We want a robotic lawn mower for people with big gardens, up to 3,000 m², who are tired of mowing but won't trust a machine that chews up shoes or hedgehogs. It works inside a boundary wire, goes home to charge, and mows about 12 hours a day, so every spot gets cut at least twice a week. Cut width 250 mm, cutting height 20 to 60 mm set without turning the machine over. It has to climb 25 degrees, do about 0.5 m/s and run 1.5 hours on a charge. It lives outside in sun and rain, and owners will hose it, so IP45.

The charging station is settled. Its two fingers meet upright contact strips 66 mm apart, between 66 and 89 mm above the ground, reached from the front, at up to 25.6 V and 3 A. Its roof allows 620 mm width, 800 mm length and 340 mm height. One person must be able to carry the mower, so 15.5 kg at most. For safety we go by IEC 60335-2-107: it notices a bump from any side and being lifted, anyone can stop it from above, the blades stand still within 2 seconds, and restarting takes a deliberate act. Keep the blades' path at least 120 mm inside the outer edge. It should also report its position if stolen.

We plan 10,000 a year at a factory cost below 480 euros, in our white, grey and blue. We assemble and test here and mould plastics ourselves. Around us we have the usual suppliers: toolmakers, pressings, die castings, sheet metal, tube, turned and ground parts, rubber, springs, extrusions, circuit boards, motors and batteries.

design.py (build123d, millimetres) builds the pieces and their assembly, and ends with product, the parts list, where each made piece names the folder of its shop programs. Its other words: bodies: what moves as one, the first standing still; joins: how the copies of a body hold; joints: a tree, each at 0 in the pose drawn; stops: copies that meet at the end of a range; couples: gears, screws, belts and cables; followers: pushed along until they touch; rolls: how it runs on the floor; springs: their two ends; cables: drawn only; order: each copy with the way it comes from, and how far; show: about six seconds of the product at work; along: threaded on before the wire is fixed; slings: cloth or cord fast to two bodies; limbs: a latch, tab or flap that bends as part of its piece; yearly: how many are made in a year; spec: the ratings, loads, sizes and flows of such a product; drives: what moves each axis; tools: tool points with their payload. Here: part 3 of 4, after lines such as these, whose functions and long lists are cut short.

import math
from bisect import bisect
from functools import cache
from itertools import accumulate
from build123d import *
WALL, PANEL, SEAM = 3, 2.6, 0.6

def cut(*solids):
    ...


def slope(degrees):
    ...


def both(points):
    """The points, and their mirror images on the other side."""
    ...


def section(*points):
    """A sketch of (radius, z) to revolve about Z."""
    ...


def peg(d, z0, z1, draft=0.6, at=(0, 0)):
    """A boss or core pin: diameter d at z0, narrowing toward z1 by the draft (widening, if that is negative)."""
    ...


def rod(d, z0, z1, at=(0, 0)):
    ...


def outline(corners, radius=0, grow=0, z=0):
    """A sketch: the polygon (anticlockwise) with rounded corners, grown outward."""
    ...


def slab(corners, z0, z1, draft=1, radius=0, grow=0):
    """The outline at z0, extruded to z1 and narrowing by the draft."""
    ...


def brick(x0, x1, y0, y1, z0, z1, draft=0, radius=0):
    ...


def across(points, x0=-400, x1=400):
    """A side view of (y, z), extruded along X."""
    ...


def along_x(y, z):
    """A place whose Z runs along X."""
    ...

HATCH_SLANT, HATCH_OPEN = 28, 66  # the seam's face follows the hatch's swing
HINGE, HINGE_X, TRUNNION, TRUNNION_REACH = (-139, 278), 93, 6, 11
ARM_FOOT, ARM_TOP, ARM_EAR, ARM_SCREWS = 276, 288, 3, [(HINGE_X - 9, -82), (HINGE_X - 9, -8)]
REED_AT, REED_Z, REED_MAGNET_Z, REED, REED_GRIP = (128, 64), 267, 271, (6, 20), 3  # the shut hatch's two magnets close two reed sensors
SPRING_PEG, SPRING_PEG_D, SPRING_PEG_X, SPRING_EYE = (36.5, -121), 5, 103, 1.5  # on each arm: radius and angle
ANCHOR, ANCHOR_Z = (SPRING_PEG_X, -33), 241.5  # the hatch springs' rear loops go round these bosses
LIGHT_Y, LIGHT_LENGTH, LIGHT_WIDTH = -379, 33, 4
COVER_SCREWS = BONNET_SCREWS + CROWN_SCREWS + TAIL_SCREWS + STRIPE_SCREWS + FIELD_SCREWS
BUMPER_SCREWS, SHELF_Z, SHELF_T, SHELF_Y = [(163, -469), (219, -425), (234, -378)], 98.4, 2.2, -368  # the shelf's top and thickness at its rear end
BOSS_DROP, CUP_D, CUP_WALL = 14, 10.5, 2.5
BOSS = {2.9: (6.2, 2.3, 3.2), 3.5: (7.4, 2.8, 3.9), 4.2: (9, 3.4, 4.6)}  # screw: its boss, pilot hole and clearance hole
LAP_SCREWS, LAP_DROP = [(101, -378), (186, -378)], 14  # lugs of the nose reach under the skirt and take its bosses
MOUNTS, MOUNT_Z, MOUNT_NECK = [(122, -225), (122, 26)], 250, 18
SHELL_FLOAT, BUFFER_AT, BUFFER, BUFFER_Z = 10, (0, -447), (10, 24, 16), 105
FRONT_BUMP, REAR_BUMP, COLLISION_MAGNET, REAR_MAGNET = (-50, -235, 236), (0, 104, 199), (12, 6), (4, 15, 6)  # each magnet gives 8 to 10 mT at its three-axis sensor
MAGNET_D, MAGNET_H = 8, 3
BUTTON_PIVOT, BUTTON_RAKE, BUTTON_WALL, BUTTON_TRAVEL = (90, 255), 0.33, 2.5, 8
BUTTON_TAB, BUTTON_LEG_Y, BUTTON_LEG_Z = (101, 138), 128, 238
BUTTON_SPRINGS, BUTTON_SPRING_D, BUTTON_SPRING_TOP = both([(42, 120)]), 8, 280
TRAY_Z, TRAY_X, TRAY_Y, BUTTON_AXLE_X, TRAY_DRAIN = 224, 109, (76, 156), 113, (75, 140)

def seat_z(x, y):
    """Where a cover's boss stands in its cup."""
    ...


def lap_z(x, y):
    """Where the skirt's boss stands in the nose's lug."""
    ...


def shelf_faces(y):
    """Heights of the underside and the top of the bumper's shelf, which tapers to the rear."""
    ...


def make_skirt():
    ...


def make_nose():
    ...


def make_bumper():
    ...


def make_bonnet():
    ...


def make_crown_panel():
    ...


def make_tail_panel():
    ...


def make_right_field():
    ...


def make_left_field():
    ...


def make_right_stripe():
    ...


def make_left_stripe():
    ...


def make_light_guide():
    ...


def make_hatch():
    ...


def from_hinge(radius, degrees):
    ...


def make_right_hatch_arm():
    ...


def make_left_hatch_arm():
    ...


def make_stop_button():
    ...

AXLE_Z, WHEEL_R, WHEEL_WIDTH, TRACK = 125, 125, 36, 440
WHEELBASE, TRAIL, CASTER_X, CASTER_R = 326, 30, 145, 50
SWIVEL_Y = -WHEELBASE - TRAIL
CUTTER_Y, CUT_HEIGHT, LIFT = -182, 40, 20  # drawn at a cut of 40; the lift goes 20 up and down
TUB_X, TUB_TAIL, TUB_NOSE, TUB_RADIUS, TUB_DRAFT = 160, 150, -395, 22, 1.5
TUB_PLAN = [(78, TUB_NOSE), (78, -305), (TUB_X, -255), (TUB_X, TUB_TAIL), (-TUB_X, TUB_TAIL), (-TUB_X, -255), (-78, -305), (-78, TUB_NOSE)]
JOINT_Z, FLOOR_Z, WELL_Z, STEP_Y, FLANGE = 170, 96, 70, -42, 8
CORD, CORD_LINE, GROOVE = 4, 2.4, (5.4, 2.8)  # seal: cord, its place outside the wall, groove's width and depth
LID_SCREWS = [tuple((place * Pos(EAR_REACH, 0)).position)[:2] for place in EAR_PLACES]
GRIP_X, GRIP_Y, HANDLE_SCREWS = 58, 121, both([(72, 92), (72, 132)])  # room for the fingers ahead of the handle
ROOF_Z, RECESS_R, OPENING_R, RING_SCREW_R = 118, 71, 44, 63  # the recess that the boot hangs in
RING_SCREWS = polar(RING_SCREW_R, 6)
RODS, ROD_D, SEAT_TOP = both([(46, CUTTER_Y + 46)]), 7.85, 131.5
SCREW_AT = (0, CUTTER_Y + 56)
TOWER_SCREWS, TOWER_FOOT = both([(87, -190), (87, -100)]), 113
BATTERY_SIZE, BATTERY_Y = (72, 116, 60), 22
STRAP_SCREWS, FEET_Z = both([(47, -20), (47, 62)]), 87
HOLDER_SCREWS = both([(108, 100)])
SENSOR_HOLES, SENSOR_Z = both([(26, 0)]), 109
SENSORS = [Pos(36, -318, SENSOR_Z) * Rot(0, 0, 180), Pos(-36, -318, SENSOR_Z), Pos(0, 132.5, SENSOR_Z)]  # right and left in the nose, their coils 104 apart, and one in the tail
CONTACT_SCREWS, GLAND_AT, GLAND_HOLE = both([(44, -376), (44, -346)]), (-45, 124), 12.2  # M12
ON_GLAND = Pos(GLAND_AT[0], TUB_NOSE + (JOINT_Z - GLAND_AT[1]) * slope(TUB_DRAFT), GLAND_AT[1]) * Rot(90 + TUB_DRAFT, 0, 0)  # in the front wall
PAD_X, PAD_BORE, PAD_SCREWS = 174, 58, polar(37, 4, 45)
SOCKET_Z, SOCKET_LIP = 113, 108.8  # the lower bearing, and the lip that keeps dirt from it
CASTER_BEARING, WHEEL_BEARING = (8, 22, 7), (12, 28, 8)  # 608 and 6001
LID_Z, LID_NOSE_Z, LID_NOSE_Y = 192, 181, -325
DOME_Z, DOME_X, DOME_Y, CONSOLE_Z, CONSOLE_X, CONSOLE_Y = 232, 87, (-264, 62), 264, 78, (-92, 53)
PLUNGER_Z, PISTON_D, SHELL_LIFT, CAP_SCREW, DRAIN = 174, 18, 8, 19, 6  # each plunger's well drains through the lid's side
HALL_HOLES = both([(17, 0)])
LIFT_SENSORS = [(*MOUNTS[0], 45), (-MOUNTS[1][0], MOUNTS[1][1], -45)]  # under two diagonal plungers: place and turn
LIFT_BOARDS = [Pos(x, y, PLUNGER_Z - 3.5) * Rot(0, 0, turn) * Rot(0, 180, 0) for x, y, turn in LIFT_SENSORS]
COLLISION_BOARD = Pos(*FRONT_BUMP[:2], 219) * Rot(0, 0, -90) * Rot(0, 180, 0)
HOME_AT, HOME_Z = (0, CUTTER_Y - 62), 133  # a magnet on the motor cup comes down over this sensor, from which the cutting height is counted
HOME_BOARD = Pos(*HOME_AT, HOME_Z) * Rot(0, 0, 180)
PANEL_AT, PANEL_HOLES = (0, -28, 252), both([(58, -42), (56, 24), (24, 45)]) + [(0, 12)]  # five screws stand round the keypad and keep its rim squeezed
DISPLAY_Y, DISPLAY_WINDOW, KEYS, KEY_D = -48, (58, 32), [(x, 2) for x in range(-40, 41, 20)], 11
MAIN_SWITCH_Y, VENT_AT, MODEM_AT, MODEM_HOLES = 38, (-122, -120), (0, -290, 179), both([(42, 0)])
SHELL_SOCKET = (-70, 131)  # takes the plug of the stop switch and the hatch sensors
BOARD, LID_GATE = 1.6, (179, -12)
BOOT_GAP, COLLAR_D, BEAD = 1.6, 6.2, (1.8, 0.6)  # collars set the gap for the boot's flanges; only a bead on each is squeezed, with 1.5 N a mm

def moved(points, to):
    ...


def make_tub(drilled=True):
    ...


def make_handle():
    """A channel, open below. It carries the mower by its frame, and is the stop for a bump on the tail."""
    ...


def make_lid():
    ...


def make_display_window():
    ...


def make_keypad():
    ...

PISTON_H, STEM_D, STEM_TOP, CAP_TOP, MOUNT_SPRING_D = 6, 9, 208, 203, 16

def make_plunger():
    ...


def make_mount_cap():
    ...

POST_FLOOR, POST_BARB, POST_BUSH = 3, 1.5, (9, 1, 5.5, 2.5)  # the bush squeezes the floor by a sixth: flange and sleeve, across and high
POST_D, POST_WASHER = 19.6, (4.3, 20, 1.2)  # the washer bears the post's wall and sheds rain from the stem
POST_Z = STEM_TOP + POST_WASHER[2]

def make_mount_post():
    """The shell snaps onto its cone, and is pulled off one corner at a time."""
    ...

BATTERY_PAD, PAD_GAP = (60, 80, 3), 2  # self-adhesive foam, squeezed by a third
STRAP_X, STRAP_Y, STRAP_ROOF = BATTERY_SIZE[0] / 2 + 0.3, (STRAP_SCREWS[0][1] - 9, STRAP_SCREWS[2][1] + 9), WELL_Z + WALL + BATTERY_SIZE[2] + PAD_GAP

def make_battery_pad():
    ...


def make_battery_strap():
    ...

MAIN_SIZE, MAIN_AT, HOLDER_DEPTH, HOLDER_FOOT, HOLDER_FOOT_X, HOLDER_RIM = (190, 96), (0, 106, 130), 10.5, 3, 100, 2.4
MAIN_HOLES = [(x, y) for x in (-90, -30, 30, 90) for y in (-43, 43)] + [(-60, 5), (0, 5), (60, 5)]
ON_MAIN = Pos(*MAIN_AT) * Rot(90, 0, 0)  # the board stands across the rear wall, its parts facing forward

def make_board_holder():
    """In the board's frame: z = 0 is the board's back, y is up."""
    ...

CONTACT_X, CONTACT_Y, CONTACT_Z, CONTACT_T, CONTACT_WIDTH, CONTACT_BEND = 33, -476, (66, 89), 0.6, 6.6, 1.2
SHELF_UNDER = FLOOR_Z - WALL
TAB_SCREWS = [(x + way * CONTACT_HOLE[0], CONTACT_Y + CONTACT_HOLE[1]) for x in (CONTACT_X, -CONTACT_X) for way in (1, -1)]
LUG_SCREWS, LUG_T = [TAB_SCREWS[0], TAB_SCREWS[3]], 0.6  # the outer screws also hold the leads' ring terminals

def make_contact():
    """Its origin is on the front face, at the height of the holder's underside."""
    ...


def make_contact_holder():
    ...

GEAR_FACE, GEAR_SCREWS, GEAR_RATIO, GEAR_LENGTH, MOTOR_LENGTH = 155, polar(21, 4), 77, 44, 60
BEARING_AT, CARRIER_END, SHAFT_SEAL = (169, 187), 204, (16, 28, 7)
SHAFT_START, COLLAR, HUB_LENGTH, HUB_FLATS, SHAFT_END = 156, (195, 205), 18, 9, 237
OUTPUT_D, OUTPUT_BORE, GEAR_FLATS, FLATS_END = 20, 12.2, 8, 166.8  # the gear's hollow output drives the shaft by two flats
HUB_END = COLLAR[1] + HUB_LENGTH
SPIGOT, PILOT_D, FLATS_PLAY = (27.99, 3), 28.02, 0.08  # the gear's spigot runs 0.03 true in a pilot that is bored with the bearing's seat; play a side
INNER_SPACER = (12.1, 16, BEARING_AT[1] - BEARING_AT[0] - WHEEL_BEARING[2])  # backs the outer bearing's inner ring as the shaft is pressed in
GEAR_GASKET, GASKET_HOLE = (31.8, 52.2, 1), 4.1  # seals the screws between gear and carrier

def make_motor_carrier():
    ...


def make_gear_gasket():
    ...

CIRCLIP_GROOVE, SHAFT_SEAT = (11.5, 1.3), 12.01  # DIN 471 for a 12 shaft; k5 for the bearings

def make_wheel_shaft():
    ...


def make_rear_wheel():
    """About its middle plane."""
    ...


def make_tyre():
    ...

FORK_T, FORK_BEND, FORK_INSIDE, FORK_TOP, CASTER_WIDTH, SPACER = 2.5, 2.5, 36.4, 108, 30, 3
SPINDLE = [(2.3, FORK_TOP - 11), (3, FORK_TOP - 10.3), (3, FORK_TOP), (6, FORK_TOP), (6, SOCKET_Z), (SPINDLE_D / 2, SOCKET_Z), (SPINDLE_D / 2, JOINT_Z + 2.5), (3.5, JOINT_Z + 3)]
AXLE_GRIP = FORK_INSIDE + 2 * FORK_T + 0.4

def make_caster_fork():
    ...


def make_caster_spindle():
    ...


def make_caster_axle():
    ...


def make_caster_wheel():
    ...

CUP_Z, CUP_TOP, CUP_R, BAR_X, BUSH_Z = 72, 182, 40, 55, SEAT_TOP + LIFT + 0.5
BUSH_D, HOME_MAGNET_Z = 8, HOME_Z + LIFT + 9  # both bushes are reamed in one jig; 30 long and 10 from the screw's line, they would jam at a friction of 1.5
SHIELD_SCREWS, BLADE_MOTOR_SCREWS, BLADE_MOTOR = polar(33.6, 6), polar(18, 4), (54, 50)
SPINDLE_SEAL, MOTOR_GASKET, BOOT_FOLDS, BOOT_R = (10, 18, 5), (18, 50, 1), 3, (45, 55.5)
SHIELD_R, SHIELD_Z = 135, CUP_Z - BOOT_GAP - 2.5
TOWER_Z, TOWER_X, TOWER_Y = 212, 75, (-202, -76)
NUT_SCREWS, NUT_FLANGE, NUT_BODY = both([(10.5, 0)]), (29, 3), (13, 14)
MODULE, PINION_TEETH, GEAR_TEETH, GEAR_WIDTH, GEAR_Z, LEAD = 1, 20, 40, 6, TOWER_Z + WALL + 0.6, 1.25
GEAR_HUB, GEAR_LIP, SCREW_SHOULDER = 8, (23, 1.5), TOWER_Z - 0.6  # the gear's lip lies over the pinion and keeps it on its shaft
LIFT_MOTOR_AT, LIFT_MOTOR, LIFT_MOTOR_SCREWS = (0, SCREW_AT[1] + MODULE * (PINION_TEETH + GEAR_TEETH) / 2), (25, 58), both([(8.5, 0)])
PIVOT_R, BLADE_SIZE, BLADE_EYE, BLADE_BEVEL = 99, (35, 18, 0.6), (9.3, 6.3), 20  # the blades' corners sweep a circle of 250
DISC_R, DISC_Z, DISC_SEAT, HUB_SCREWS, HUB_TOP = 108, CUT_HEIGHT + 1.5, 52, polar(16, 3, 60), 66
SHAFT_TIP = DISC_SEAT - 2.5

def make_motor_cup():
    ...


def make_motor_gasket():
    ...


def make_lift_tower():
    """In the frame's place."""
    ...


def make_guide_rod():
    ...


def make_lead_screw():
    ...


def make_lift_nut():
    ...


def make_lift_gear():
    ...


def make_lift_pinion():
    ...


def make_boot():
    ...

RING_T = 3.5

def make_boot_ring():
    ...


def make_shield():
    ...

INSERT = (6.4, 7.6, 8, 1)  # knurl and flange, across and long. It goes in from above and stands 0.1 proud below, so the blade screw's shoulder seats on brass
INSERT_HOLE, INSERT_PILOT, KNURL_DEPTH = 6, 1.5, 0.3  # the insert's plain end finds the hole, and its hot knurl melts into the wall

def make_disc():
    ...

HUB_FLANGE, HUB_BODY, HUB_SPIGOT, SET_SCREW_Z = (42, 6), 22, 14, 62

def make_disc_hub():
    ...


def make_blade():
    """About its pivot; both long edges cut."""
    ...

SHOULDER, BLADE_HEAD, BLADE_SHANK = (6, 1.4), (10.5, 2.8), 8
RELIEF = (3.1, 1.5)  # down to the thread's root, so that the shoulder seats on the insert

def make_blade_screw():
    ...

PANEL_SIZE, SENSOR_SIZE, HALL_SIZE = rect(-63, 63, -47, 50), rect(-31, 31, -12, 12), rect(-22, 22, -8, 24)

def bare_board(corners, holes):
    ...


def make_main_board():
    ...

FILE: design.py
def make_panel_board():
    return bare_board(PANEL_SIZE, PANEL_HOLES)


def make_field_sensor():
    return bare_board(SENSOR_SIZE, SENSOR_HOLES)


def make_hall_board():
    return bare_board(HALL_SIZE, HALL_HOLES)


def make_collision_board():
    return bare_board(HALL_SIZE, HALL_HOLES)


# ---------------------------------------------------------------- Bought parts, to their sizes
def revolved(*points):
    with BuildPart() as part:
        revolve(section(*points), Axis.Z)
    return part.part


def make_ring(bore, outside, width):
    return revolved((bore / 2, 0), (outside / 2, 0), (outside / 2, width), (bore / 2, width))


def make_inner_608():
    return revolved((4, 0), (6.25, 0), (6.25, 1.5), (9.4, 1.5), (9.4, 5.5), (6.25, 5.5), (6.25, 7), (4, 7))


def make_outer_608():
    return revolved((6.55, 0), (11, 0), (11, 7), (6.55, 7), (6.55, 5.55), (9.45, 5.55), (9.45, 1.45), (6.55, 1.45))


def make_magnet(d, high):
    return revolved((0, 0), (d / 2, 0), (d / 2, high), (0, high))


def make_tapping_screw(d, length):
    return revolved((0, -length), (0.1 * d, -length), (d / 2, 0.8 * d - length), (d / 2, 0), (0.95 * d, 0), (0.95 * d, 0.48 * d), (0.62 * d, 0.83 * d), (0, 0.83 * d))


def make_screw(d, length, head, high, crown):
    """Head diameter, height, and diameter at the top."""
    return revolved((0, -length), (0.39 * d, -length), (d / 2, 0.12 * d - length), (d / 2, 0), (head / 2, 0), (head / 2, high * (0.9 if crown > 0.8 * head else 0.3)), (crown / 2, high), (0, high))


def make_countersunk_screw():
    return revolved((0, -6), (1.2, -6), (1.5, -5.7), (1.5, -1.86), (3.36, 0), (0, 0))


def make_set_screw():
    return revolved((0, -6), (1.55, -6), (2, -5.52), (2, 0), (0, 0))


def make_nut(d, flats, high, collar=0):
    with BuildPart() as nut:
        with BuildSketch():
            RegularPolygon(flats / 2, 6, major_radius=False)
        extrude(amount=high)
        if collar:
            add(peg(0.94 * flats, high, high + collar, 20))
        cut(rod(d, -1, high + collar + 1))
    return nut.part


def make_e_clip(groove_d, outside, thickness):
    with BuildPart() as clip:
        add(rod(outside, 0, thickness))
        cut(rod(groove_d, -1, 1), slab([(0, -0.44 * groove_d), (0.45 * groove_d, -0.44 * groove_d), (outside, -0.7 * groove_d), (outside, 0.7 * groove_d), (0.45 * groove_d, 0.44 * groove_d), (0, 0.44 * groove_d)], -1, 1, 0))
    return clip.part


def make_circlip():
    with BuildPart() as clip:
        add(rod(16, 0, 1))
        cut(rod(CIRCLIP_GROOVE[0], -1, 2), brick(0, 10, -1, 1, -1, 2))
    return clip.part


def make_lip_seal(shaft, outside, width):
    """Its open side faces -Z."""
    r, seat = shaft / 2 - 0.15, outside / 2 + 0.1
    return revolved((r, 1), (r + 1.2, 0.5), (r + 1.5, width - 1.5), (seat - 1.2, width - 1.5), (seat - 1.2, 0), (seat, 0), (seat, width), (r + 0.5, width), (r + 0.5, 2))


def make_o_ring(bore, cord):
    with BuildPart() as ring:
        Torus((bore + cord) / 2, cord / 2)
    return ring.part


def make_frame_seal():
    path = outline(TUB_PLAN, TUB_RADIUS, CORD_LINE).outer_wire()
    start = path.edges().sort_by(SortBy.LENGTH)[-1]
    with BuildPart() as seal:
        with BuildSketch(Plane(start @ 0.5, z_dir=start % 0.5)):
            Circle(CORD / 2)
        sweep(path=path)
    return seal.part


GEAR_BACK = GEAR_FACE - GEAR_LENGTH
MOTOR_BACK = GEAR_BACK - MOTOR_LENGTH


def make_wheel_gearmotor():
    """Gear housing, stator and Hall sensors."""
    bore = OUTPUT_D / 2 + 0.03
    with BuildPart() as case:
        revolve(section((0, MOTOR_BACK), (20, MOTOR_BACK), (21, MOTOR_BACK + 1), (21, GEAR_BACK - 1), (20.4, GEAR_BACK), (21, GEAR_BACK + 1), (21, GEAR_FACE - 12), (25, GEAR_FACE - 10), (25, GEAR_FACE),
                        (SPIGOT[0] / 2, GEAR_FACE), (SPIGOT[0] / 2, GEAR_FACE + SPIGOT[1]), (bore, GEAR_FACE + SPIGOT[1]), (bore, GEAR_FACE - 8), (16, GEAR_FACE - 8), (16, GEAR_BACK + 4), (2.53, GEAR_BACK + 4), (2.53, GEAR_BACK - 5),
                        (10.4, GEAR_BACK - 5), (10.4, MOTOR_BACK + 10), (2.53, MOTOR_BACK + 10), (2.53, MOTOR_BACK + 4), (0, MOTOR_BACK + 4)), Axis.Z)
        cut(*(rod(4, GEAR_FACE - 8.5, GEAR_FACE + 1, p) for p in GEAR_SCREWS))
    return case.part


def make_wheel_rotor():
    return revolved((0, MOTOR_BACK + 4.2), (2.5, MOTOR_BACK + 4.2), (2.5, MOTOR_BACK + 10.2), (10, MOTOR_BACK + 10.2), (10, GEAR_BACK - 5.2), (2.5, GEAR_BACK - 5.2), (2.5, GEAR_BACK + 13), (0, GEAR_BACK + 13))


def make_wheel_gear_output():
    r, end = OUTPUT_D / 2, FLATS_END - 0.5
    with BuildPart() as output:
        revolve(section((3, GEAR_BACK + 4.2), (15.5, GEAR_BACK + 4.2), (15.5, GEAR_FACE - 8.2), (r, GEAR_FACE - 8.2), (r, end), (0, end),
                        (0, GEAR_BACK + 13.5), (3, GEAR_BACK + 13.5)), Axis.Z)
        cut(rod(OUTPUT_BORE, SHAFT_START - 0.5, end + 1) & brick(-r, r, -GEAR_FLATS / 2, GEAR_FLATS / 2, SHAFT_START - 1, end + 1))
        chamfer(output.faces().sort_by(Axis.Z)[-1].inner_wires()[0].edges(), 0.5)
    return output.part


MOTOR_FOOT = CUP_Z + WALL
MOTOR_TOP = MOTOR_FOOT + BLADE_MOTOR[1]


def make_blade_motor():
    r = BLADE_MOTOR[0] / 2
    with BuildPart() as case:
        revolve(section((5.03, MOTOR_FOOT - 2), (7, MOTOR_FOOT - 2), (7, MOTOR_FOOT), (r, MOTOR_FOOT), (r, MOTOR_TOP - 6), (r - 2, MOTOR_TOP - 4), (11, MOTOR_TOP - 4), (10, MOTOR_TOP), (0, MOTOR_TOP),
                        (0, MOTOR_TOP - 2), (5.03, MOTOR_TOP - 2), (5.03, MOTOR_TOP - 10), (14.4, MOTOR_TOP - 10), (14.4, MOTOR_FOOT + 9), (5.03, MOTOR_FOOT + 9)), Axis.Z)
        cut(*(rod(4, MOTOR_FOOT - 1, MOTOR_FOOT + 8, p) for p in BLADE_MOTOR_SCREWS))
    return case.part


def make_blade_rotor():
    with BuildPart() as rotor:
        revolve(section((0, SHAFT_TIP + 12), (2, SHAFT_TIP + 12), (2, SHAFT_TIP), (3.6, SHAFT_TIP), (3.99, SHAFT_TIP + 0.4), (3.99, HUB_TOP), (5, HUB_TOP), (5, MOTOR_FOOT + 9.1), (14, MOTOR_FOOT + 9.1),
                        (14, MOTOR_TOP - 10.1), (5, MOTOR_TOP - 10.1), (5, MOTOR_TOP - 2.2), (0, MOTOR_TOP - 2.2)), Axis.Z)
        cut(brick(3.5, 5, -4, 4, SHAFT_TIP - 1, HUB_TOP - 1))
    return rotor.part


def make_lift_motor():
    """Its face is at z = 0."""
    r, length = LIFT_MOTOR[0] / 2, LIFT_MOTOR[1]
    with BuildPart() as case:
        revolve(section((0, -length), (r - 1, -length), (r - 1, 7 - length), (r - 0.3, 7 - length), (r - 0.3, -21), (r, -21), (r, 0), (3.5, 0), (3.5, 2.5), (2.03, 2.5), (2.03, -6), (5.1, -6), (5.1, -12), (0, -12)), Axis.Z)
        cut(*(rod(3, -5, 1, p) for p in LIFT_MOTOR_SCREWS))
    return case.part


def make_lift_motor_shaft():
    with BuildPart() as shaft:
        revolve(section((0, -11.9), (5, -11.9), (5, -6.1), (2, -6.1), (2, 10), (0, 10)), Axis.Z)
        cut(brick(-3, 3, 1.5, 3, GEAR_Z - TOWER_Z, 11))
    return shaft.part


def make_battery():
    wide, long, high = BATTERY_SIZE
    with BuildPart() as pack:
        Box(wide, long, high, align=(Align.CENTER, Align.CENTER, Align.MIN))
        fillet(pack.edges().filter_by(Axis.X), 9.5)
    return pack.part


def make_modem():
    with BuildPart() as modem:
        add([brick(-34, 34, -18, 18, 0, -13, 0, 3), brick(-48, 48, -6, 6, 0, -2, 0, 3)])
        cut(*(rod(3.2, -3, 1, p) for p in MODEM_HOLES))
    return modem.part


def make_display():
    with BuildPart() as display:
        add([brick(-33, 33, -20, 20, 2.5, 8.6), brick(-30, 30, -19, -15, 0, 2.5), brick(-30, 30, 15, 19, 0, 2.5)])
    return display.part


def make_main_switch():
    with BuildPart() as switch:
        add([brick(-9.5, 9.5, -6.35, 6.35, -11, 0), brick(-10.5, 10.5, -7.5, 7.5, 0, 2), across([(-8.3, 2), (8.3, 2), (8.3, 5.1), (-8.3, 3)], -5, 5).rotate(Axis.Z, 90)])
        add([brick(x - 0.4, x + 0.4, -2.4, 2.4, -17.1, -11) for x in (3.5, -3.5)])
        add([across([(9.5 * side, -8), (10 * side, -WALL), (9.5 * side, -WALL)], -2.5, 2.5).rotate(Axis.Z, 90) for side in (1, -1)])  # snap legs
    return switch.part


SWITCH_TRAVEL, SWITCH_HEAD, SWITCH_BODY = 5.5, 13, 21  # it opens after 2; the button's leg stands 1 clear of it


def make_stop_switch():
    return revolved((0, -SWITCH_BODY), (7.5, -SWITCH_BODY), (7.5, -12), (8, -12), (8, 0), (10.5, 0), (10.5, 2), (8, 4), (4.05, 4), (4.05, -2), (5.6, -2), (5.6, -4 - SWITCH_TRAVEL), (0, -4 - SWITCH_TRAVEL))


def make_stop_switch_head():
    return revolved((0, -4), (5.5, -4), (5.5, -2), (4, -2), (4, SWITCH_HEAD - 3), (9.5, SWITCH_HEAD - 3), (9.5, SWITCH_HEAD - 0.8), (8.7, SWITCH_HEAD), (0, SWITCH_HEAD))


def make_reed_sensor():
    d, length = REED
    return revolved((0, -length), (d / 2, -length), (d / 2, 0), (d / 2 + 1.5, 0), (d / 2 + 1.5, 1), (0, 1))


def make_shell_socket():
    return revolved((0, -11), (8, -11), (8, 0), (10, 0), (10, 3), (6, 3), (6, 11), (0, 11))


PLUG_Z, PLUG_REACH = 18, 28


def make_shell_plug():
    """Angled; its lead leaves toward +X."""
    with BuildPart() as plug:
        add([rod(15, 4, PLUG_Z + 6), along_x(0, PLUG_Z) * rod(10, 0, PLUG_REACH)])
        cut(rod(12, 3, 11))
    return plug.part


def make_ring_terminal():
    """Its barrel points to +Y."""
    with BuildPart() as terminal:
        add([rod(6, 0, -LUG_T), brick(-1.6, 1.6, 0, 7, 0, -LUG_T), Pos(0, 0, -1.7) * Rot(-90, 0, 0) * rod(3.4, 5, 11)])
        cut(rod(3.2, -1, 1))
    return terminal.part


def make_disc_insert():
    knurl, length, flange, thick = INSERT
    d = knurl - KNURL_DEPTH
    return revolved((2, 0), (INSERT_HOLE / 2, 0), (INSERT_HOLE / 2, INSERT_PILOT), (d / 2, INSERT_PILOT), (d / 2, length), (flange / 2, length), (flange / 2, length + thick), (2, length + thick))


def make_post_bush():
    flange, thick, sleeve, length = POST_BUSH
    return revolved((2, 0), (sleeve / 2, 0), (sleeve / 2, length), (flange / 2, length), (flange / 2, length + thick), (2, length + thick))


def make_vent():
    with BuildPart() as vent:
        with BuildSketch():
            RegularPolygon(8.5, 6, major_radius=False)
        extrude(amount=4)
        add([rod(12, -10, 0), peg(16, 4, 7, 15)])
        cut(rod(7, -11, 4))
    return vent.part


CHARGE_LEAD, CHARGE_PITCH = 2.6, 3


def make_gland():
    with BuildPart() as gland:
        with BuildSketch():
            RegularPolygon(7.5, 6, major_radius=False)
        extrude(amount=3.5)
        revolve(section((0, -8), (6, -8), (6, 5.5), (8.4, 5.5), (8.35, 16), (7.95, 17.1), (6, 22), (0, 22)), Axis.Z)
        cut(*(rod(CHARGE_LEAD, -9, 23, (x, 0)) for x in (CHARGE_PITCH / 2, -CHARGE_PITCH / 2)))
    return gland.part


def make_lamp():
    with BuildPart() as lamp:
        add([rod(5.8, 0, 1), rod(5, 1, 6.1), brick(-1.5, -1, -0.25, 0.25, -4, 0), brick(1, 1.5, -0.25, 0.25, -4, 0)])
        with Locations((0, 0, 6.1)):
            Sphere(2.49)
    return lamp.part


# Springs, drawn as plain tubes of their fitted length: outside, wire, fitted length, free length, active coils
MOUNT_SPRING = (MOUNT_SPRING_D, 1, CAP_TOP - 2.5 - PLUNGER_Z - PISTON_H, 33, 4)  # 8 N; 13 N when lifted
BUTTON_SPRING = (BUTTON_SPRING_D, 0.8, BUTTON_SPRING_TOP - TRAY_Z, 64, 25)
HATCH_SPRING_ENDS = [[Vector(side * SPRING_PEG_X, *from_hinge(*SPRING_PEG)) + Vector(0, SPRING_PEG_D / 2), Vector(side * SPRING_PEG_X, ANCHOR[1] - BOSS[3.5][0] / 2 - 0.1, from_hinge(*SPRING_PEG)[1])] for side in (1, -1)]
HATCH_SPRING = (10, 0.8, round((HATCH_SPRING_ENDS[0][1] - HATCH_SPRING_ENDS[0][0]).length, 1), 57, 50)  # the pair gives 0.35 N m shut and 0.13 open, against the hatch's 0.22 and 0.07


def make_mount_spring():
    return make_ring(MOUNT_SPRING[0] - 2 * MOUNT_SPRING[1], MOUNT_SPRING[0], MOUNT_SPRING[2])


def make_button_spring():
    return make_ring(BUTTON_SPRING[0] - 2 * BUTTON_SPRING[1], BUTTON_SPRING[0], BUTTON_SPRING[2])


def make_hatch_spring():
    return make_ring(HATCH_SPRING[0] - 2 * HATCH_SPRING[1], HATCH_SPRING[0], HATCH_SPRING[2])


# ---------------------------------------------------------------- Places
FLIP = Rot(180, 0, 0)
DRIVES = [along_x(0, AXLE_Z), Rot(0, 0, 180) * along_x(0, AXLE_Z)]  # right, left
SWIVELS = [Pos(*p) for p in both([(CASTER_X, SWIVEL_Y)])]
CASTER_AXES = [place * along_x(TRAIL, CASTER_R) for place in SWIVELS]
CUTTER = Pos(0, CUTTER_Y)
PIVOTS = [CUTTER * Rot(0, 0, a) * Pos(PIVOT_R, 0, CUT_HEIGHT) for a in (0, 120, 240)]
PINION_TURN = Rot(0, 0, 180 / PINION_TEETH)
PANEL_BOARD = Pos(*PANEL_AT) * Pos(0, 0, -BOARD)
MOUNT_PLACES = both(MOUNTS)
down = lambda points, z: [Pos(*p[:2], z) for p in points]  # screws that are driven downward
up = lambda points, z: [Pos(*p[:2], z) * FLIP for p in points]  # and upward

if __name__ == "__main__":
    screw_29, screw_35, screw_42 = make_tapping_screw(2.9, 9.5), make_tapping_screw(3.5, 13), make_tapping_screw(4.2, 16)
    inner_608, outer_608, inner_6001, outer_6001 = make_inner_608(), make_outer_608(), make_ring(12, 17.1, 8), make_ring(17.7, 28, 8)
    cap_screw, button_screw, magnet = make_screw(4, 10, 7, 4, 6.3), make_screw(4, 8, 7.6, 2.2, 3.1), make_magnet(MAGNET_D, MAGNET_H)
    washer = make_ring(4.3, 12, 1)
    copies = lambda piece, places: [place * piece for place in places]
    swivel_seats = [s * Pos(0, 0, z) for s in SWIVELS for z in (SOCKET_Z, JOINT_Z - CASTER_BEARING[2])]
    caster_seats = [a * Pos(0, 0, z) for a in CASTER_AXES for z in (CASTER_WIDTH / 2 - CASTER_BEARING[2], -CASTER_WIDTH / 2)]
    wheel_seats = [d * Pos(0, 0, z) for d in DRIVES for z in BEARING_AT]
    assembly = Compound(children=[
        Pos() * make_tub(),  # Tub-1
        Pos() * make_lid(),  # Lid-1
        Pos(0, 0, JOINT_Z - GROOVE[1] / 2) * make_frame_seal(),  # Frame seal-1
        *copies(screw_42, down(LID_SCREWS, JOINT_Z + 3.5)),  # Lid screw
        Pos() * make_skirt(),  # Skirt-1
        Pos() * make_nose(),  # Nose-1
        Pos() * make_bumper(),  # Bumper-1
        Pos() * make_bonnet(),  # Bonnet-1
        Pos() * make_light_guide(),  # Light guide-1
        Pos() * make_crown_panel(),  # Crown panel-1
        Pos() * make_hatch(),  # Hatch-1
        Pos() * make_right_hatch_arm(),  # Right hatch arm-1
        Pos() * make_left_hatch_arm(),  # Left hatch arm-1
        *copies(screw_35, up(both(ARM_SCREWS), ARM_FOOT)),  # Arm screw

        *copies(magnet, down(both([REED_AT]), REED_MAGNET_Z)),  # Hatch magnet
        *copies(make_reed_sensor(), down(both([REED_AT]), REED_Z)),  # Hatch sensor
        *copies(make_hatch_spring(), [Pos(a) * Rot(-90, 0, 0) for a, _ in HATCH_SPRING_ENDS]),  # Hatch spring
        *copies(washer, up(both([ANCHOR]), ANCHOR_Z)),  # Anchor washer
        *copies(screw_35, up(both([ANCHOR]), ANCHOR_Z - 1)),  # Anchor screw
        Pos() * make_tail_panel(),  # Tail panel-1
        Pos() * make_right_field(),  # Right field-1
        Pos() * make_left_field(),  # Left field-1
        Pos() * make_right_stripe(),  # Right stripe-1
        Pos() * make_left_stripe(),  # Left stripe-1
        Pos() * make_stop_button(),  # Stop button-1
        *copies(make_button_spring(), down(BUTTON_SPRINGS, TRAY_Z)),  # Button spring
        *copies(screw_35, [Pos(*p, seat_z(*p) - CUP_WALL) * FLIP for p in both(COVER_SCREWS)]),  # Cover screw
        *copies(screw_42, [Pos(*p, shelf_faces(p[1])[0]) * FLIP for p in both(BUMPER_SCREWS)]),  # Bumper screw
        *copies(screw_35, [Pos(*p, lap_z(*p) - CUP_WALL) * FLIP for p in both(LAP_SCREWS)]),  # Nose screw
        Pos(*FRONT_BUMP) * make_magnet(*COLLISION_MAGNET),  # Collision magnet-1
        Pos(*REAR_BUMP) * make_ring(*REAR_MAGNET),  # Rear magnet-1
        Pos(*REAR_BUMP) * FLIP * screw_35,  # Magnet screw-1
        Pos(*BUFFER_AT, BUFFER_Z) * make_ring(*BUFFER),  # Buffer-1
        Pos(*BUFFER_AT, BUFFER_Z + BUFFER[2]) * make_ring(*POST_WASHER),  # Buffer washer-1
        Pos(*BUFFER_AT, BUFFER_Z + BUFFER[2] + POST_WASHER[2]) * screw_42,  # Buffer screw-1
        Pos() * make_handle(),  # Handle-1
        *copies(screw_42, up(HANDLE_SCREWS, WELL_Z - WALL)),  # Handle screw
        *copies(make_plunger(), down(MOUNT_PLACES, PLUNGER_Z)),  # Plunger
        *copies(magnet, down(LIFT_SENSORS, PLUNGER_Z)),  # Lift magnet
        *copies(make_mount_spring(), down(MOUNT_PLACES, PLUNGER_Z + PISTON_H)),  # Mount spring
        *copies(make_mount_cap(), down(MOUNT_PLACES, LID_Z)),  # Mount cap
        *copies(screw_35, down([(x, y + way * CAP_SCREW) for x, y in MOUNT_PLACES for way in (1, -1)], LID_Z + 3)),  # Cap screw
        *copies(make_ring(*POST_WASHER), down(MOUNT_PLACES, STEM_TOP)),  # Post washer
        *copies(make_mount_post(), down(MOUNT_PLACES, POST_Z)),  # Mount post
        *copies(make_post_bush(), down(MOUNT_PLACES, POST_Z)),  # Post bush
        *copies(screw_35, down(MOUNT_PLACES, POST_Z + POST_BUSH[1] + POST_BUSH[3])),  # Post screw
        *copies(make_motor_carrier(), DRIVES),  # Motor carrier
        *copies(make_o_ring(PAD_BORE, 2), [d * Pos(0, 0, PAD_X - 0.75) for d in DRIVES]),  # Carrier O-ring
        *copies(screw_42, [d * s for d in DRIVES for s in down(PAD_SCREWS, PAD_X + 3.5)]),  # Carrier screw
        *copies(make_gear_gasket(), [d * Pos(0, 0, GEAR_FACE - 0.1 * GEAR_GASKET[2]) for d in DRIVES]),  # Gear gasket
        *copies(make_wheel_gearmotor(), DRIVES),  # Wheel gearmotor
        *copies(make_wheel_rotor(), DRIVES),  # Wheel motor rotor
        *copies(make_wheel_gear_output(), DRIVES),  # Wheel gear output
        *copies(cap_screw, [d * s for d in DRIVES for s in down(GEAR_SCREWS, GEAR_FACE + 3.5)]),  # Gear screw
        *copies(inner_6001, wheel_seats),  # Wheel bearing inner ring
        *copies(outer_6001, wheel_seats),  # Wheel bearing outer ring
        *copies(make_ring(*INNER_SPACER), [d * Pos(0, 0, BEARING_AT[0] + WHEEL_BEARING[2]) for d in DRIVES]),  # Bearing spacer
        *copies(make_lip_seal(*SHAFT_SEAL), [d * Pos(0, 0, CARRIER_END - 0.5 - SHAFT_SEAL[2]) for d in DRIVES]),  # Wheel shaft seal
        *copies(make_wheel_shaft(), DRIVES),  # Wheel shaft
        *copies(make_circlip(), [d * Pos(0, 0, BEARING_AT[0] - 1) for d in DRIVES]),  # Circlip
        *copies(make_rear_wheel(), [d * Pos(0, 0, TRACK / 2) for d in DRIVES]),  # Rear wheel
        *copies(make_tyre(), [d * Pos(0, 0, TRACK / 2) for d in DRIVES]),  # Tyre
        *copies(make_ring(8.4, 24, 2), [d * Pos(0, 0, HUB_END) for d in DRIVES]),  # Wheel washer
        *copies(make_nut(8, 13, 6.8, 2.4), [d * Pos(0, 0, HUB_END + 2) for d in DRIVES]),  # Wheel nut
        *copies(make_caster_spindle(), SWIVELS),  # Caster spindle
        *copies(make_caster_fork(), SWIVELS),  # Caster fork
        *copies(make_nut(6, 10, 5.2, 1.8), [s * Pos(0, 0, FORK_TOP - FORK_T) * FLIP for s in SWIVELS]),  # Fork nut
        *copies(inner_608, swivel_seats),  # Swivel bearing inner ring
        *copies(outer_608, swivel_seats),  # Swivel bearing outer ring
        *copies(make_e_clip(7, 14, 0.9), [s * Pos(0, 0, JOINT_Z + 0.1) for s in SWIVELS]),  # Spindle clip
        *copies(make_caster_wheel(), CASTER_AXES),  # Caster wheel
        *copies(inner_608, caster_seats),  # Caster bearing inner ring
        *copies(outer_608, caster_seats),  # Caster bearing outer ring
        *copies(make_ring(8.2, 12, SPACER), [a * Pos(0, 0, z) for a in CASTER_AXES for z in (CASTER_WIDTH / 2, -CASTER_WIDTH / 2 - SPACER)]),  # Caster spacer
        *copies(make_caster_axle(), [a * Pos(0, 0, -FORK_INSIDE / 2 - FORK_T) for a in CASTER_AXES]),  # Caster axle
        *copies(make_e_clip(7, 14, 0.9), [a * Pos(0, 0, AXLE_GRIP - FORK_INSIDE / 2 - FORK_T) for a in CASTER_AXES]),  # Axle clip
        *copies(make_guide_rod(), down(RODS, ROOF_Z + WALL)),  # Guide rod
        Pos() * make_lift_tower(),  # Lift tower-1
        *copies(screw_42, down(TOWER_SCREWS, TOWER_FOOT + WALL)),  # Tower screw
        Pos(*LIFT_MOTOR_AT, TOWER_Z) * make_lift_motor(),  # Lift gearmotor-1
        Pos(*LIFT_MOTOR_AT, TOWER_Z) * PINION_TURN * make_lift_motor_shaft(),  # Lift gearmotor shaft-1
        *copies(make_countersunk_screw(), down(moved(LIFT_MOTOR_SCREWS, LIFT_MOTOR_AT), TOWER_Z + WALL - 0.04)),  # Lift motor screw
        Pos(*LIFT_MOTOR_AT, GEAR_Z) * PINION_TURN * make_lift_pinion(),  # Lift pinion-1
        Pos(*SCREW_AT, GEAR_Z) * make_lift_gear(),  # Lift gear-1
        Pos(*SCREW_AT) * make_lead_screw(),  # Lead screw-1
        Pos(*SCREW_AT, GEAR_Z + GEAR_HUB) * Rot(0, 0, 90) * make_e_clip(5, 11, 0.7),  # Gear clip-1
        Pos(*SCREW_AT, CUP_TOP) * make_lift_nut(),  # Lift nut-1
        *copies(screw_29, down(moved(NUT_SCREWS, SCREW_AT), CUP_TOP + NUT_FLANGE[1])),  # Nut screw
        CUTTER * make_motor_cup(),  # Motor cup-1
        Pos(*HOME_AT, HOME_MAGNET_Z) * magnet,  # Home magnet-1
        CUTTER * Pos(0, 0, MOTOR_FOOT - 0.9 * MOTOR_GASKET[2]) * make_motor_gasket(),  # Motor gasket-1
        CUTTER * make_blade_motor(),  # Blade motor-1
        CUTTER * make_blade_rotor(),  # Blade motor rotor-1
        *copies(button_screw, [CUTTER * s for s in up(BLADE_MOTOR_SCREWS, CUP_Z)]),  # Blade motor screw
        CUTTER * Pos(0, 0, CUP_Z) * FLIP * make_lip_seal(*SPINDLE_SEAL),  # Spindle seal-1
        CUTTER * make_boot(),  # Boot-1
        CUTTER * make_boot_ring(),  # Boot ring-1
        *copies(screw_35, [CUTTER * s for s in up(RING_SCREWS, ROOF_Z - BOOT_GAP - RING_T)]),  # Ring screw
        CUTTER * make_shield(),  # Shield-1
        *copies(screw_35, [CUTTER * s for s in up(SHIELD_SCREWS, SHIELD_Z)]),  # Shield screw
        CUTTER * make_disc_hub(),  # Disc hub-1
        CUTTER * along_x(0, SET_SCREW_Z) * Pos(0, 0, 9.5) * make_set_screw(),  # Hub set screw-1
        CUTTER * Pos(0, 0, DISC_SEAT - WALL - 1) * washer,  # Hub washer-1
        CUTTER * Pos(0, 0, DISC_SEAT - WALL - 1) * FLIP * cap_screw,  # Hub screw-1
        CUTTER * make_disc(),  # Disc-1
        *copies(button_screw, [CUTTER * s for s in up(HUB_SCREWS, DISC_SEAT - WALL)]),  # Disc screw
        *copies(make_disc_insert(), [p * Pos(0, 0, SHOULDER[1]) for p in PIVOTS]),  # Disc insert
        *copies(make_blade(), PIVOTS),  # Blade
        *copies(make_blade_screw(), PIVOTS),  # Blade screw
        Pos(0, BATTERY_Y, WELL_Z + WALL) * make_battery(),  # Battery-1
        Pos(0, BATTERY_Y, STRAP_ROOF - (PAD_GAP + BATTERY_PAD[2]) / 2) * make_battery_pad(),  # Battery pad-1
        Pos() * make_battery_strap(),  # Battery strap-1
        *copies(screw_42, down(STRAP_SCREWS, FEET_Z + WALL)),  # Strap screw
        ON_MAIN * make_board_holder(),  # Board holder-1
        *copies(screw_42, down(HOLDER_SCREWS, FEET_Z + HOLDER_FOOT)),  # Holder screw
        ON_MAIN * make_main_board(),  # Main board-1
        *copies(screw_29, [ON_MAIN * s for s in down(MAIN_HOLES, BOARD)]),  # Main board screw
        *copies(make_field_sensor(), SENSORS),  # Field sensor
        *copies(screw_29, [b * s for b in SENSORS for s in down(SENSOR_HOLES, BOARD)]),  # Sensor screw
        *copies(make_hall_board(), [*LIFT_BOARDS, HOME_BOARD]),  # Hall board
        COLLISION_BOARD * make_collision_board(),  # Collision board-1
        *copies(screw_29, [b * s for b in (*LIFT_BOARDS, COLLISION_BOARD, HOME_BOARD) for s in down(HALL_HOLES, BOARD)]),  # Hall board screw
        PANEL_BOARD * make_panel_board(),  # Panel board-1
        *copies(screw_29, [PANEL_BOARD * s for s in up(PANEL_HOLES, 0)]),  # Panel screw
        Pos(0, DISPLAY_Y, PANEL_AT[2]) * make_display(),  # Display-1
        Pos(0, DISPLAY_Y, CONSOLE_Z) * make_display_window(),  # Display window-1
        Pos(0, KEYS[0][1], PANEL_AT[2]) * make_keypad(),  # Keypad-1
        Pos(0, MAIN_SWITCH_Y, CONSOLE_Z) * make_main_switch(),  # Main switch-1
        Pos(0, BUTTON_LEG_Y, TRAY_Z) * make_stop_switch(),  # Stop switch-1
        Pos(0, BUTTON_LEG_Y, TRAY_Z) * make_stop_switch_head(),  # Stop switch head-1
        *copies(make_nut(16, 19, 3), [Pos(0, BUTTON_LEG_Y, TRAY_Z - CUP_WALL) * FLIP, Pos(*SHELL_SOCKET, LID_Z - WALL) * FLIP]),  # Panel nut
        Pos(*SHELL_SOCKET, LID_Z) * make_shell_socket(),  # Shell socket-1
        Pos(*SHELL_SOCKET, LID_Z) * Rot(0, 0, 180) * make_shell_plug(),  # Shell plug-1
        Pos(*MODEM_AT) * make_modem(),  # Modem-1
        *copies(screw_29, up(moved(MODEM_HOLES, MODEM_AT), MODEM_AT[2] - 2)),  # Modem screw
        Pos(*VENT_AT, LID_Z) * make_vent(),  # Vent-1
        ON_GLAND * make_gland(),  # Gland-1
        *copies(make_nut(12, 15, 5), [Pos(*VENT_AT, LID_Z - WALL) * FLIP, ON_GLAND * Pos(0, 0, -WALL) * FLIP]),  # Lock nut
        Pos(0, LIGHT_Y, LID_NOSE_Z - WALL - 1) * make_lamp(),  # Status lamp-1
        Pos() * make_contact_holder(),  # Contact holder-1
        *copies(screw_42, up(CONTACT_SCREWS, SHELF_UNDER)),  # Contact holder screw
        *copies(make_contact(), down(both([(CONTACT_X, CONTACT_Y)]), SHELF_UNDER)),  # Contact
        *copies(make_ring_terminal(), down(LUG_SCREWS, SHELF_UNDER - CONTACT_T)),  # Ring terminal
        *copies(screw_29, [Pos(*p, SHELF_UNDER - CONTACT_T - LUG_T * (p in LUG_SCREWS)) * FLIP for p in TAB_SCREWS]),  # Contact screw
    ])


# ---------------------------------------------------------------- Product
def made(folder, material, finish, **more):
    return {"folder": folder, "material": material, "finish": finish, **more}


def bought(name, **more):
    return {"bought": name, **more}


def thread(male, d, pitch, at, z0, z1):
    return {"male": male, "d": d, "pitch": pitch, "from": [*at, z0], "to": [*at, z1]}


def some(name, *numbers):
    return [f"{name}-{n}" for n in numbers]


def every(name, count, first=1):
    return some(name, *range(first, first + count))


def put(names, way=None, travel=40, **more):
    return {"put": [names] if isinstance(names, str) else names, **({"from": list(way), "travel": travel} if way else {}), **more}


def cover_screws(points):
    return some("Cover screw", *(2 * COVER_SCREWS.index(p) + k for p in points for k in (1, 2)))


GREY, WHITE, BLACK = "#53575d plastic", "#f1efe8 plastic", "#232426 plastic"
UP, DOWN, FORE, AFT, RIGHTWARD, LEFTWARD = (0, 0, 1), (0, 0, -1), (0, -1, 0), (0, 1, 0), (1, 0, 0), (-1, 0, 0)
SIDES = [(1, "right", 1), (2, "left", -1)]  # copy number, name, sign of x
O, GLAND_WAY = (0, 0), (0, -1, -slope(TUB_DRAFT))
WHEEL_MOTOR = "brushless motor 42 mm, 22.2 V 26 W, with Hall sensors and planetary gearbox 77:1 with a hollow output shaft"
BLADE_MOTOR_NAME = "brushless motor 54 mm, 22.2 V 41 W 2290 rpm, with Hall sensors and ball bearings"
LIFT_MOTOR_NAME = "DC motor 25 mm, 24 V 3.2 W, with encoder and gearbox, 190 rpm"
STOP_SWITCH = "stop switch 16 mm, IP67 with moulded lead, two normally closed contacts, spring return"
stainless, steel = dict(finish="stainless steel", material="stainless steel 304"), dict(finish="steel", material="bearing steel 100Cr6")

pieces = {
    "Tub": made("tub", "PP-GF30", BLACK), "Lid": made("lid", "ASA", BLACK),
    "Skirt": made("skirt", "PP", GREY), "Nose": made("nose", "PP", GREY), "Bumper": made("bumper", "PP", GREY),
    "Bonnet": made("bonnet", "ASA", WHITE), "Crown panel": made("crown_panel", "ASA", WHITE), "Hatch": made("hatch", "ASA", WHITE),
    "Right hatch arm": made("right_hatch_arm", "PA6-GF30", BLACK), "Left hatch arm": made("left_hatch_arm", "PA6-GF30", BLACK),
    "Right field": made("right_field", "ASA", WHITE), "Left field": made("left_field", "ASA", WHITE),
    "Right stripe": made("right_stripe", "ASA", "#1c3cc0 plastic"), "Left stripe": made("left_stripe", "ASA", "#1c3cc0 plastic"),
    "Tail panel": made("tail_panel", "ASA", GREY), "Stop button": made("stop_button", "ASA", "#e01e1e plastic"),
    "Light guide": made("light_guide", "PC", "#8d9094 plastic"), "Button spring": made("button_spring", "stainless steel 304", "stainless steel"),
    "Hatch spring": made("hatch_spring", "stainless steel 304", "stainless steel"), "Handle": made("handle", "PP-GF30", BLACK),
    "Plunger": made("plunger", "PBT-GF30", "#d8d2bc plastic"), "Mount cap": made("mount_cap", "PA6-GF30", BLACK),
    "Mount post": made("mount_post", "rubber EPDM", "black rubber"), "Mount spring": made("mount_spring", "stainless steel 304", "stainless steel"),
    "Motor carrier": made("motor_carrier", "PA6-GF30", BLACK), "Gear gasket": made("gear_gasket", "rubber NBR", "black rubber"),
    "Wheel shaft": made("wheel_shaft", "stainless steel 303", "stainless steel", threads=[thread(True, 8, 1.25, O, HUB_END + 1.5, SHAFT_END)]),
    "Rear wheel": made("rear_wheel", "PP-GF30", "#3a3c40 plastic"), "Tyre": made("tyre", "TPE", "black rubber"),
    "Caster fork": made("caster_fork", "structural steel S355", "zinc steel"), "Caster wheel": made("caster_wheel", "PP", BLACK),
    "Caster spindle": made("caster_spindle", "stainless steel 304", "stainless steel", threads=[thread(True, 6, 1, O, SPINDLE[0][1], FORK_TOP - 2)]),
    "Caster axle": made("caster_axle", "stainless steel 304", "stainless steel"),
    "Guide rod": made("guide_rod", "stainless steel 303", "stainless steel"), "Lift tower": made("lift_tower", "PA6-GF30", BLACK),
    "Lift pinion": made("lift_pinion", "PA6", "#d8d2bc plastic"), "Lift gear": made("lift_gear", "acetal (POM)", "white plastic"),
    "Lead screw": made("lead_screw", "stainless steel 304", "stainless steel", threads=[thread(True, 8, LEAD, O, SEAT_TOP, SCREW_SHOULDER)]),
    "Lift nut": made("lift_nut", "acetal (POM)", "white plastic", threads=[thread(False, 8, LEAD, O, -NUT_BODY[1], NUT_FLANGE[1])]),
    "Motor cup": made("motor_cup", "PA6-GF30", BLACK), "Boot": made("boot", "rubber EPDM", "black rubber"), "Boot ring": made("boot_ring", "PP-GF30", BLACK),
    "Motor gasket": made("motor_gasket", "rubber NBR", "black rubber"), "Battery pad": made("battery_pad", "foam", "grey rubber"),
    "Shield": made("shield", "PP-GF30", BLACK), "Disc": made("disc", "PA6-GF30", "#3a3c40 plastic"),
    "Disc hub": made("disc_hub", "aluminium 6061-T6", "aluminium"),
    "Blade": made("blade", "stainless steel 420", "stainless steel"),
    "Blade screw": made("blade_screw", "stainless steel 304", "stainless steel", threads=[thread(True, 4, 0.7, O, SHOULDER[1] + RELIEF[1], SHOULDER[1] + BLADE_SHANK)]),
    "Battery strap": made("battery_strap", "PP-GF30", BLACK), "Board holder": made("board_holder", "PC-ABS V0", BLACK),
    "Main board": made("main_board", "FR4", "green"), "Panel board": made("panel_board", "FR4", "green"),
    "Field sensor": made("field_sensor", "FR4", "green"), "Hall board": made("hall_board", "FR4", "green"), "Collision board": made("collision_board", "FR4", "green"),
    "Display window": made("display_window", "PC", "clear"), "Keypad": made("keypad", "silicone", "grey rubber"),
    "Contact holder": made("contact_holder", "PA6-GF30", "#151516 plastic"), "Contact": made("contact", "phosphor bronze", "nickel"),
    "Frame seal": bought("EPDM sponge sealing cord 4 mm, closed pores, vulcanised endless", material="rubber EPDM", finish="black rubber", grams=11),
    **{name: bought("TAPPING 4.2x16", **stainless) for name in ("Lid screw", "Bumper screw", "Carrier screw", "Tower screw", "Strap screw", "Holder screw", "Contact holder screw", "Handle screw", "Buffer screw")},
    **{name: bought("TAPPING 3.5x13", **stainless) for name in ("Cover screw", "Nose screw", "Anchor screw", "Magnet screw", "Arm screw", "Cap screw", "Post screw", "Ring screw", "Shield screw")},
    **{name: bought("TAPPING 2.9x9.5", **stainless) for name in ("Nut screw", "Main board screw", "Sensor screw", "Hall board screw", "Panel screw", "Modem screw", "Contact screw")},
    **{name: bought("ISO4762 M4x10", **stainless) for name in ("Gear screw", "Hub screw")},
    **{name: bought("ISO7380 M4x8", **stainless) for name in ("Blade motor screw", "Disc screw")},
    "Hatch sensor": bought("reed sensor, sealed press-fit barrel 6 x 20 with moulded lead, normally open, 10 W", material="PA6", finish=BLACK, grams=3),
    "Buffer": bought("rubber bush 10 x 24 x 16, 70 Shore A", material="rubber EPDM", finish="black rubber", grams=6),
    **{name: bought("mudguard washer 4.3 x 20 x 1.2", grams=3, **stainless) for name in ("Post washer", "Buffer washer")},
    "Bearing spacer": bought("spacer ring 12.1 x 16 x 10", grams=7, **stainless),
    "Ring terminal": bought("ring terminal DIN 46234 3-1", material="copper", finish="tin", grams=0.6),
    "Disc insert": bought("flanged heat-set insert M4, 6.4 x 7.6, flange 8 x 1", material="brass", finish="brass", grams=1.6, threads=[thread(False, 4, 0.7, O, 0, INSERT[1] + INSERT[3])]),
    "Lift motor screw": bought("ISO10642 M3x6", **stainless), "Hub set screw": bought("ISO4026 M4x6", **stainless),
    "Wheel nut": bought("ISO7040 M8", **stainless), "Fork nut": bought("ISO7040 M6", **stainless),
    "Wheel washer": bought("washer ISO 7093 8.4 x 24 x 2", grams=6, **stainless),
    **{name: bought("washer ISO 7093 4.3 x 12 x 1", grams=1, **stainless) for name in ("Hub washer", "Anchor washer")},
    "Caster spacer": bought("spacer ring 8.2 x 12 x 3", grams=1.4, **stainless),
    "Post bush": bought("shoulder washer M4, flange 9 x 1, sleeve 5.5 x 2.5", material="PA6", finish="white plastic", grams=0.1),
    "Spindle clip": bought("DIN6799 7", **stainless), "Axle clip": bought("DIN6799 7", **stainless), "Gear clip": bought("DIN6799 5", **stainless),
    "Circlip": bought("circlip DIN 471 12 x 1", material="spring steel", finish="blackened steel", grams=0.7, flexible=True),
    "Rear magnet": bought("neodymium ring magnet 15 x 4 x 6, N42", material="steel", finish="nickel", grams=7.5),
    "Collision magnet": bought("MAGNET 12x6"), **{f"{name} magnet": bought("MAGNET 8x3") for name in ("Lift", "Hatch", "Home")}, "Carrier O-ring": bought("ORING 58x2"),
    **{f"Wheel bearing {ring} ring": bought("ball bearing 6001-2RS, 12 x 28 x 8", grams=grams, **steel) for ring, grams in (("inner", 6), ("outer", 15))},
    **{f"{where} bearing {ring} ring": bought("ball bearing 608-2RS, 8 x 22 x 7", grams=grams, **steel) for where in ("Swivel", "Caster") for ring, grams in (("inner", 3), ("outer", 9))},
    "Wheel shaft seal": bought("radial shaft seal 16 x 28 x 7", material="rubber NBR", finish="black rubber", grams=5),
    "Spindle seal": bought("radial shaft seal 10 x 18 x 5", material="rubber NBR", finish="black rubber", grams=2),
    "Wheel gearmotor": bought(WHEEL_MOTOR, material="steel", finish="zinc steel", grams=570, threads=[thread(False, 4, 0.7, p, GEAR_FACE - 8.5, GEAR_FACE) for p in GEAR_SCREWS]),
    "Wheel motor rotor": bought(WHEEL_MOTOR, material="steel", finish="steel", grams=108), "Wheel gear output": bought(WHEEL_MOTOR, material="steel", finish="steel", grams=170),
    "Blade motor": bought(BLADE_MOTOR_NAME, material="steel", finish="zinc steel", grams=380, threads=[thread(False, 4, 0.7, p, MOTOR_FOOT, MOTOR_FOOT + 8) for p in BLADE_MOTOR_SCREWS]),
    "Blade motor rotor": bought(BLADE_MOTOR_NAME, material="steel", finish="steel", grams=170, threads=[thread(False, 4, 0.7, O, SHAFT_TIP, SHAFT_TIP + 12)]),
    "Lift gearmotor": bought(LIFT_MOTOR_NAME, material="steel", finish="zinc steel", grams=95, threads=[thread(False, 3, 0.5, p, -5, 0) for p in LIFT_MOTOR_SCREWS]),
    "Lift gearmotor shaft": bought(LIFT_MOTOR_NAME, material="steel", finish="steel", grams=5),
    "Battery": bought("lithium-ion battery pack 6S3P 18650, 22.2 V 6.6 Ah, with protection board and thermistor", material="PVC", finish="#1f6fd0 plastic", grams=950),
    "Display": bought("graphic LCD module 128 x 64, 3.3 V 0.1 W, SPI", material="glass", finish="#39463c plastic", grams=28),
    "Modem": bought("LTE-M and GNSS module with antennas, 5 V 2 W", material="ABS", finish=BLACK, grams=45),
    "Main switch": bought("sealed snap-in rocker switch 19 x 13, IP65 with panel gasket, 10 A 28 V DC", material="PA6", finish=BLACK, grams=5), "Status lamp": bought("LED 5"),
    "Gland": bought("cable gland M12 x 1.5, IP68 with O-ring and two-hole insert 2 x 2.6", material="PA6", finish=BLACK, grams=4, threads=[thread(True, 12, 1.5, O, -8, 0)]),
    "Stop switch": bought(STOP_SWITCH, material="PA6", finish=BLACK, grams=16, threads=[thread(True, 16, 1, O, -12, 0)]),
    "Stop switch head": bought(STOP_SWITCH, material="PA6", finish="red plastic", grams=5),
    "Shell socket": bought("M12 panel socket, 5 poles, IP67 with O-ring, M16 x 1 mounting", material="brass", finish="nickel", grams=14, threads=[thread(True, 16, 1, O, -11, 0), thread(True, 12, 1, O, 3, 11)]),
    "Shell plug": bought("M12 angled plug, 5 poles, IP67, with coupling nut", material="PA6", finish=BLACK, grams=12, threads=[thread(False, 12, 1, O, 4, 11)]),
    "Panel nut": bought("panel nut M16 x 1", material="brass", finish="nickel", grams=3, threads=[thread(False, 16, 1, O, 0, 3)]),
    "Vent": bought("membrane vent M12 x 1.5, IP67 with O-ring", material="PA6", finish=BLACK, grams=3, threads=[thread(True, 12, 1.5, O, -10, 0)]),
    "Lock nut": bought("gland lock nut M12 x 1.5", material="PA6", finish="grey plastic", grams=1, threads=[thread(False, 12, 1.5, O, 0, 5)]),
}

bodies = {
    "frame": ["Tub-1"],
    "plungers": every("Plunger", 4) + every("Lift magnet", 2) + every("Post washer", 4) + every("Post bush", 4) + every("Post screw", 4),
    "posts": every("Mount post", 4),
    "shell": [f"{name}-1" for name in ("Skirt", "Nose", "Bumper", "Bonnet", "Light guide", "Crown panel", "Tail panel", "Right field", "Left field", "Right stripe", "Left stripe", "Stop switch", "Panel nut")]
             + every("Cover screw", 2 * len(COVER_SCREWS)) + every("Bumper screw", 6) + every("Nose screw", 4) + ["Collision magnet-1", "Rear magnet-1", "Magnet screw-1"]
             + [copy for name in ("Button spring", "Hatch spring", "Anchor washer", "Anchor screw", "Hatch sensor") for copy in every(name, 2)],
    "hatch": ["Hatch-1", "Right hatch arm-1", "Left hatch arm-1", *every("Arm screw", 4), *every("Hatch magnet", 2)],
    "stop button": ["Stop button-1"], "stop switch head": ["Stop switch head-1"],
    "cutter carrier": ["Motor cup-1", "Home magnet-1", "Lift nut-1", "Blade motor-1", "Motor gasket-1", "Spindle seal-1", "Shield-1", *every("Nut screw", 2), *every("Blade motor screw", 4), *every("Shield screw", len(SHIELD_SCREWS))],
    "lead screw": ["Lead screw-1", "Lift gear-1", "Gear clip-1"], "lift pinion": ["Lift pinion-1", "Lift gearmotor shaft-1"],
    "disc": ["Disc-1", "Disc hub-1", "Blade motor rotor-1", "Hub set screw-1", "Hub washer-1", "Hub screw-1", *every("Disc screw", 3), *every("Disc insert", 3), *every("Blade screw", 3)],
    **{f"blade {n}": [f"Blade-{n}"] for n in (1, 2, 3)},
}
joints = [
    {"name": "cutting lift", "type": "slide", "on": "frame", "moves": "cutter carrier", "at": [*RODS[0], BUSH_Z], "axis": UP, "range": [-LIFT, LIFT]},
    {"name": "lead screw", "type": "hinge", "on": "frame", "moves": "lead screw", "at": [*SCREW_AT, TOWER_Z], "axis": UP},
    {"name": "lift motor", "type": "hinge", "on": "frame", "moves": "lift pinion", "at": [*LIFT_MOTOR_AT, TOWER_Z], "axis": UP},
    {"name": "disc", "type": "hinge", "on": "cutter carrier", "moves": "disc", "at": [0, CUTTER_Y, MOTOR_FOOT], "axis": UP},
    *({"name": f"blade {n}", "type": "hinge", "on": "disc", "moves": f"blade {n}", "at": list(p.position), "axis": UP, "holds_by": "load"} for n, p in enumerate(PIVOTS, 1)),
    {"name": "shell lift", "type": "slide", "on": "frame", "moves": "plungers", "at": [*MOUNTS[0], PLUNGER_Z], "axis": UP, "range": [0, SHELL_LIFT]},
    {"name": "shell sway", "type": "slide", "on": "plungers", "moves": "posts", "at": [*MOUNTS[0], POST_Z], "axis": RIGHTWARD, "range": [-SHELL_FLOAT, SHELL_FLOAT], "flexes": "Mount post-1"},
    {"name": "shell bump", "type": "slide", "on": "posts", "moves": "shell", "at": [*MOUNTS[0], MOUNT_Z], "axis": AFT, "range": [-SHELL_FLOAT, SHELL_FLOAT], "flexes": "Mount post-1"},
    # The stop button lets the hatch go, and its springs raise it and hold it open
    {"name": "hatch", "type": "hinge", "on": "shell", "moves": "hatch", "at": [0, *HINGE], "axis": RIGHTWARD, "range": [0, HATCH_OPEN], "after": {"stop button": BUTTON_TRAVEL}, "holds_by": ["Hatch-1", "Stop button-1"]},
    {"name": "stop button", "type": "hinge", "on": "shell", "moves": "stop button", "at": [0, *BUTTON_PIVOT], "axis": LEFTWARD, "range": [0, BUTTON_TRAVEL]},
    {"name": "stop switch", "type": "slide", "on": "shell", "moves": "stop switch head", "at": [0, BUTTON_LEG_Y, TRAY_Z], "axis": DOWN, "range": [0, SWITCH_TRAVEL]},
]
couples = [
    {"follows": "lead screw", "drive": "cutting lift", "ratio": -360 / LEAD, "between": ["Lead screw-1", "Lift nut-1"]},
    {"follows": "lift motor", "drive": "lead screw", "ratio": -GEAR_TEETH / PINION_TEETH, "between": ["Lift pinion-1", "Lift gear-1"]},
]
# Lift: 0.16 N m x 2 on an M8 screw at 20 % gives 320 N, at which its bridge limits the current.  Disc: 41 W at 2290 rpm.
# Wheels: 0.077 N m x 77 at 75 % gives 4.4 N m; 13.8 kg on a slope of 25 degrees, with a rolling resistance of 0.1, asks 4.3 of each.
drives = [
    {"joint": "cutting lift", "by": ["Lift gearmotor-1", "Lift gearmotor shaft-1"], "rated": 150, "peak": 300, "speed": 2},
    {"joint": "disc", "by": ["Blade motor-1", "Blade motor rotor-1"], "rated": 0.17, "peak": 0.25, "speed": 13740},
]
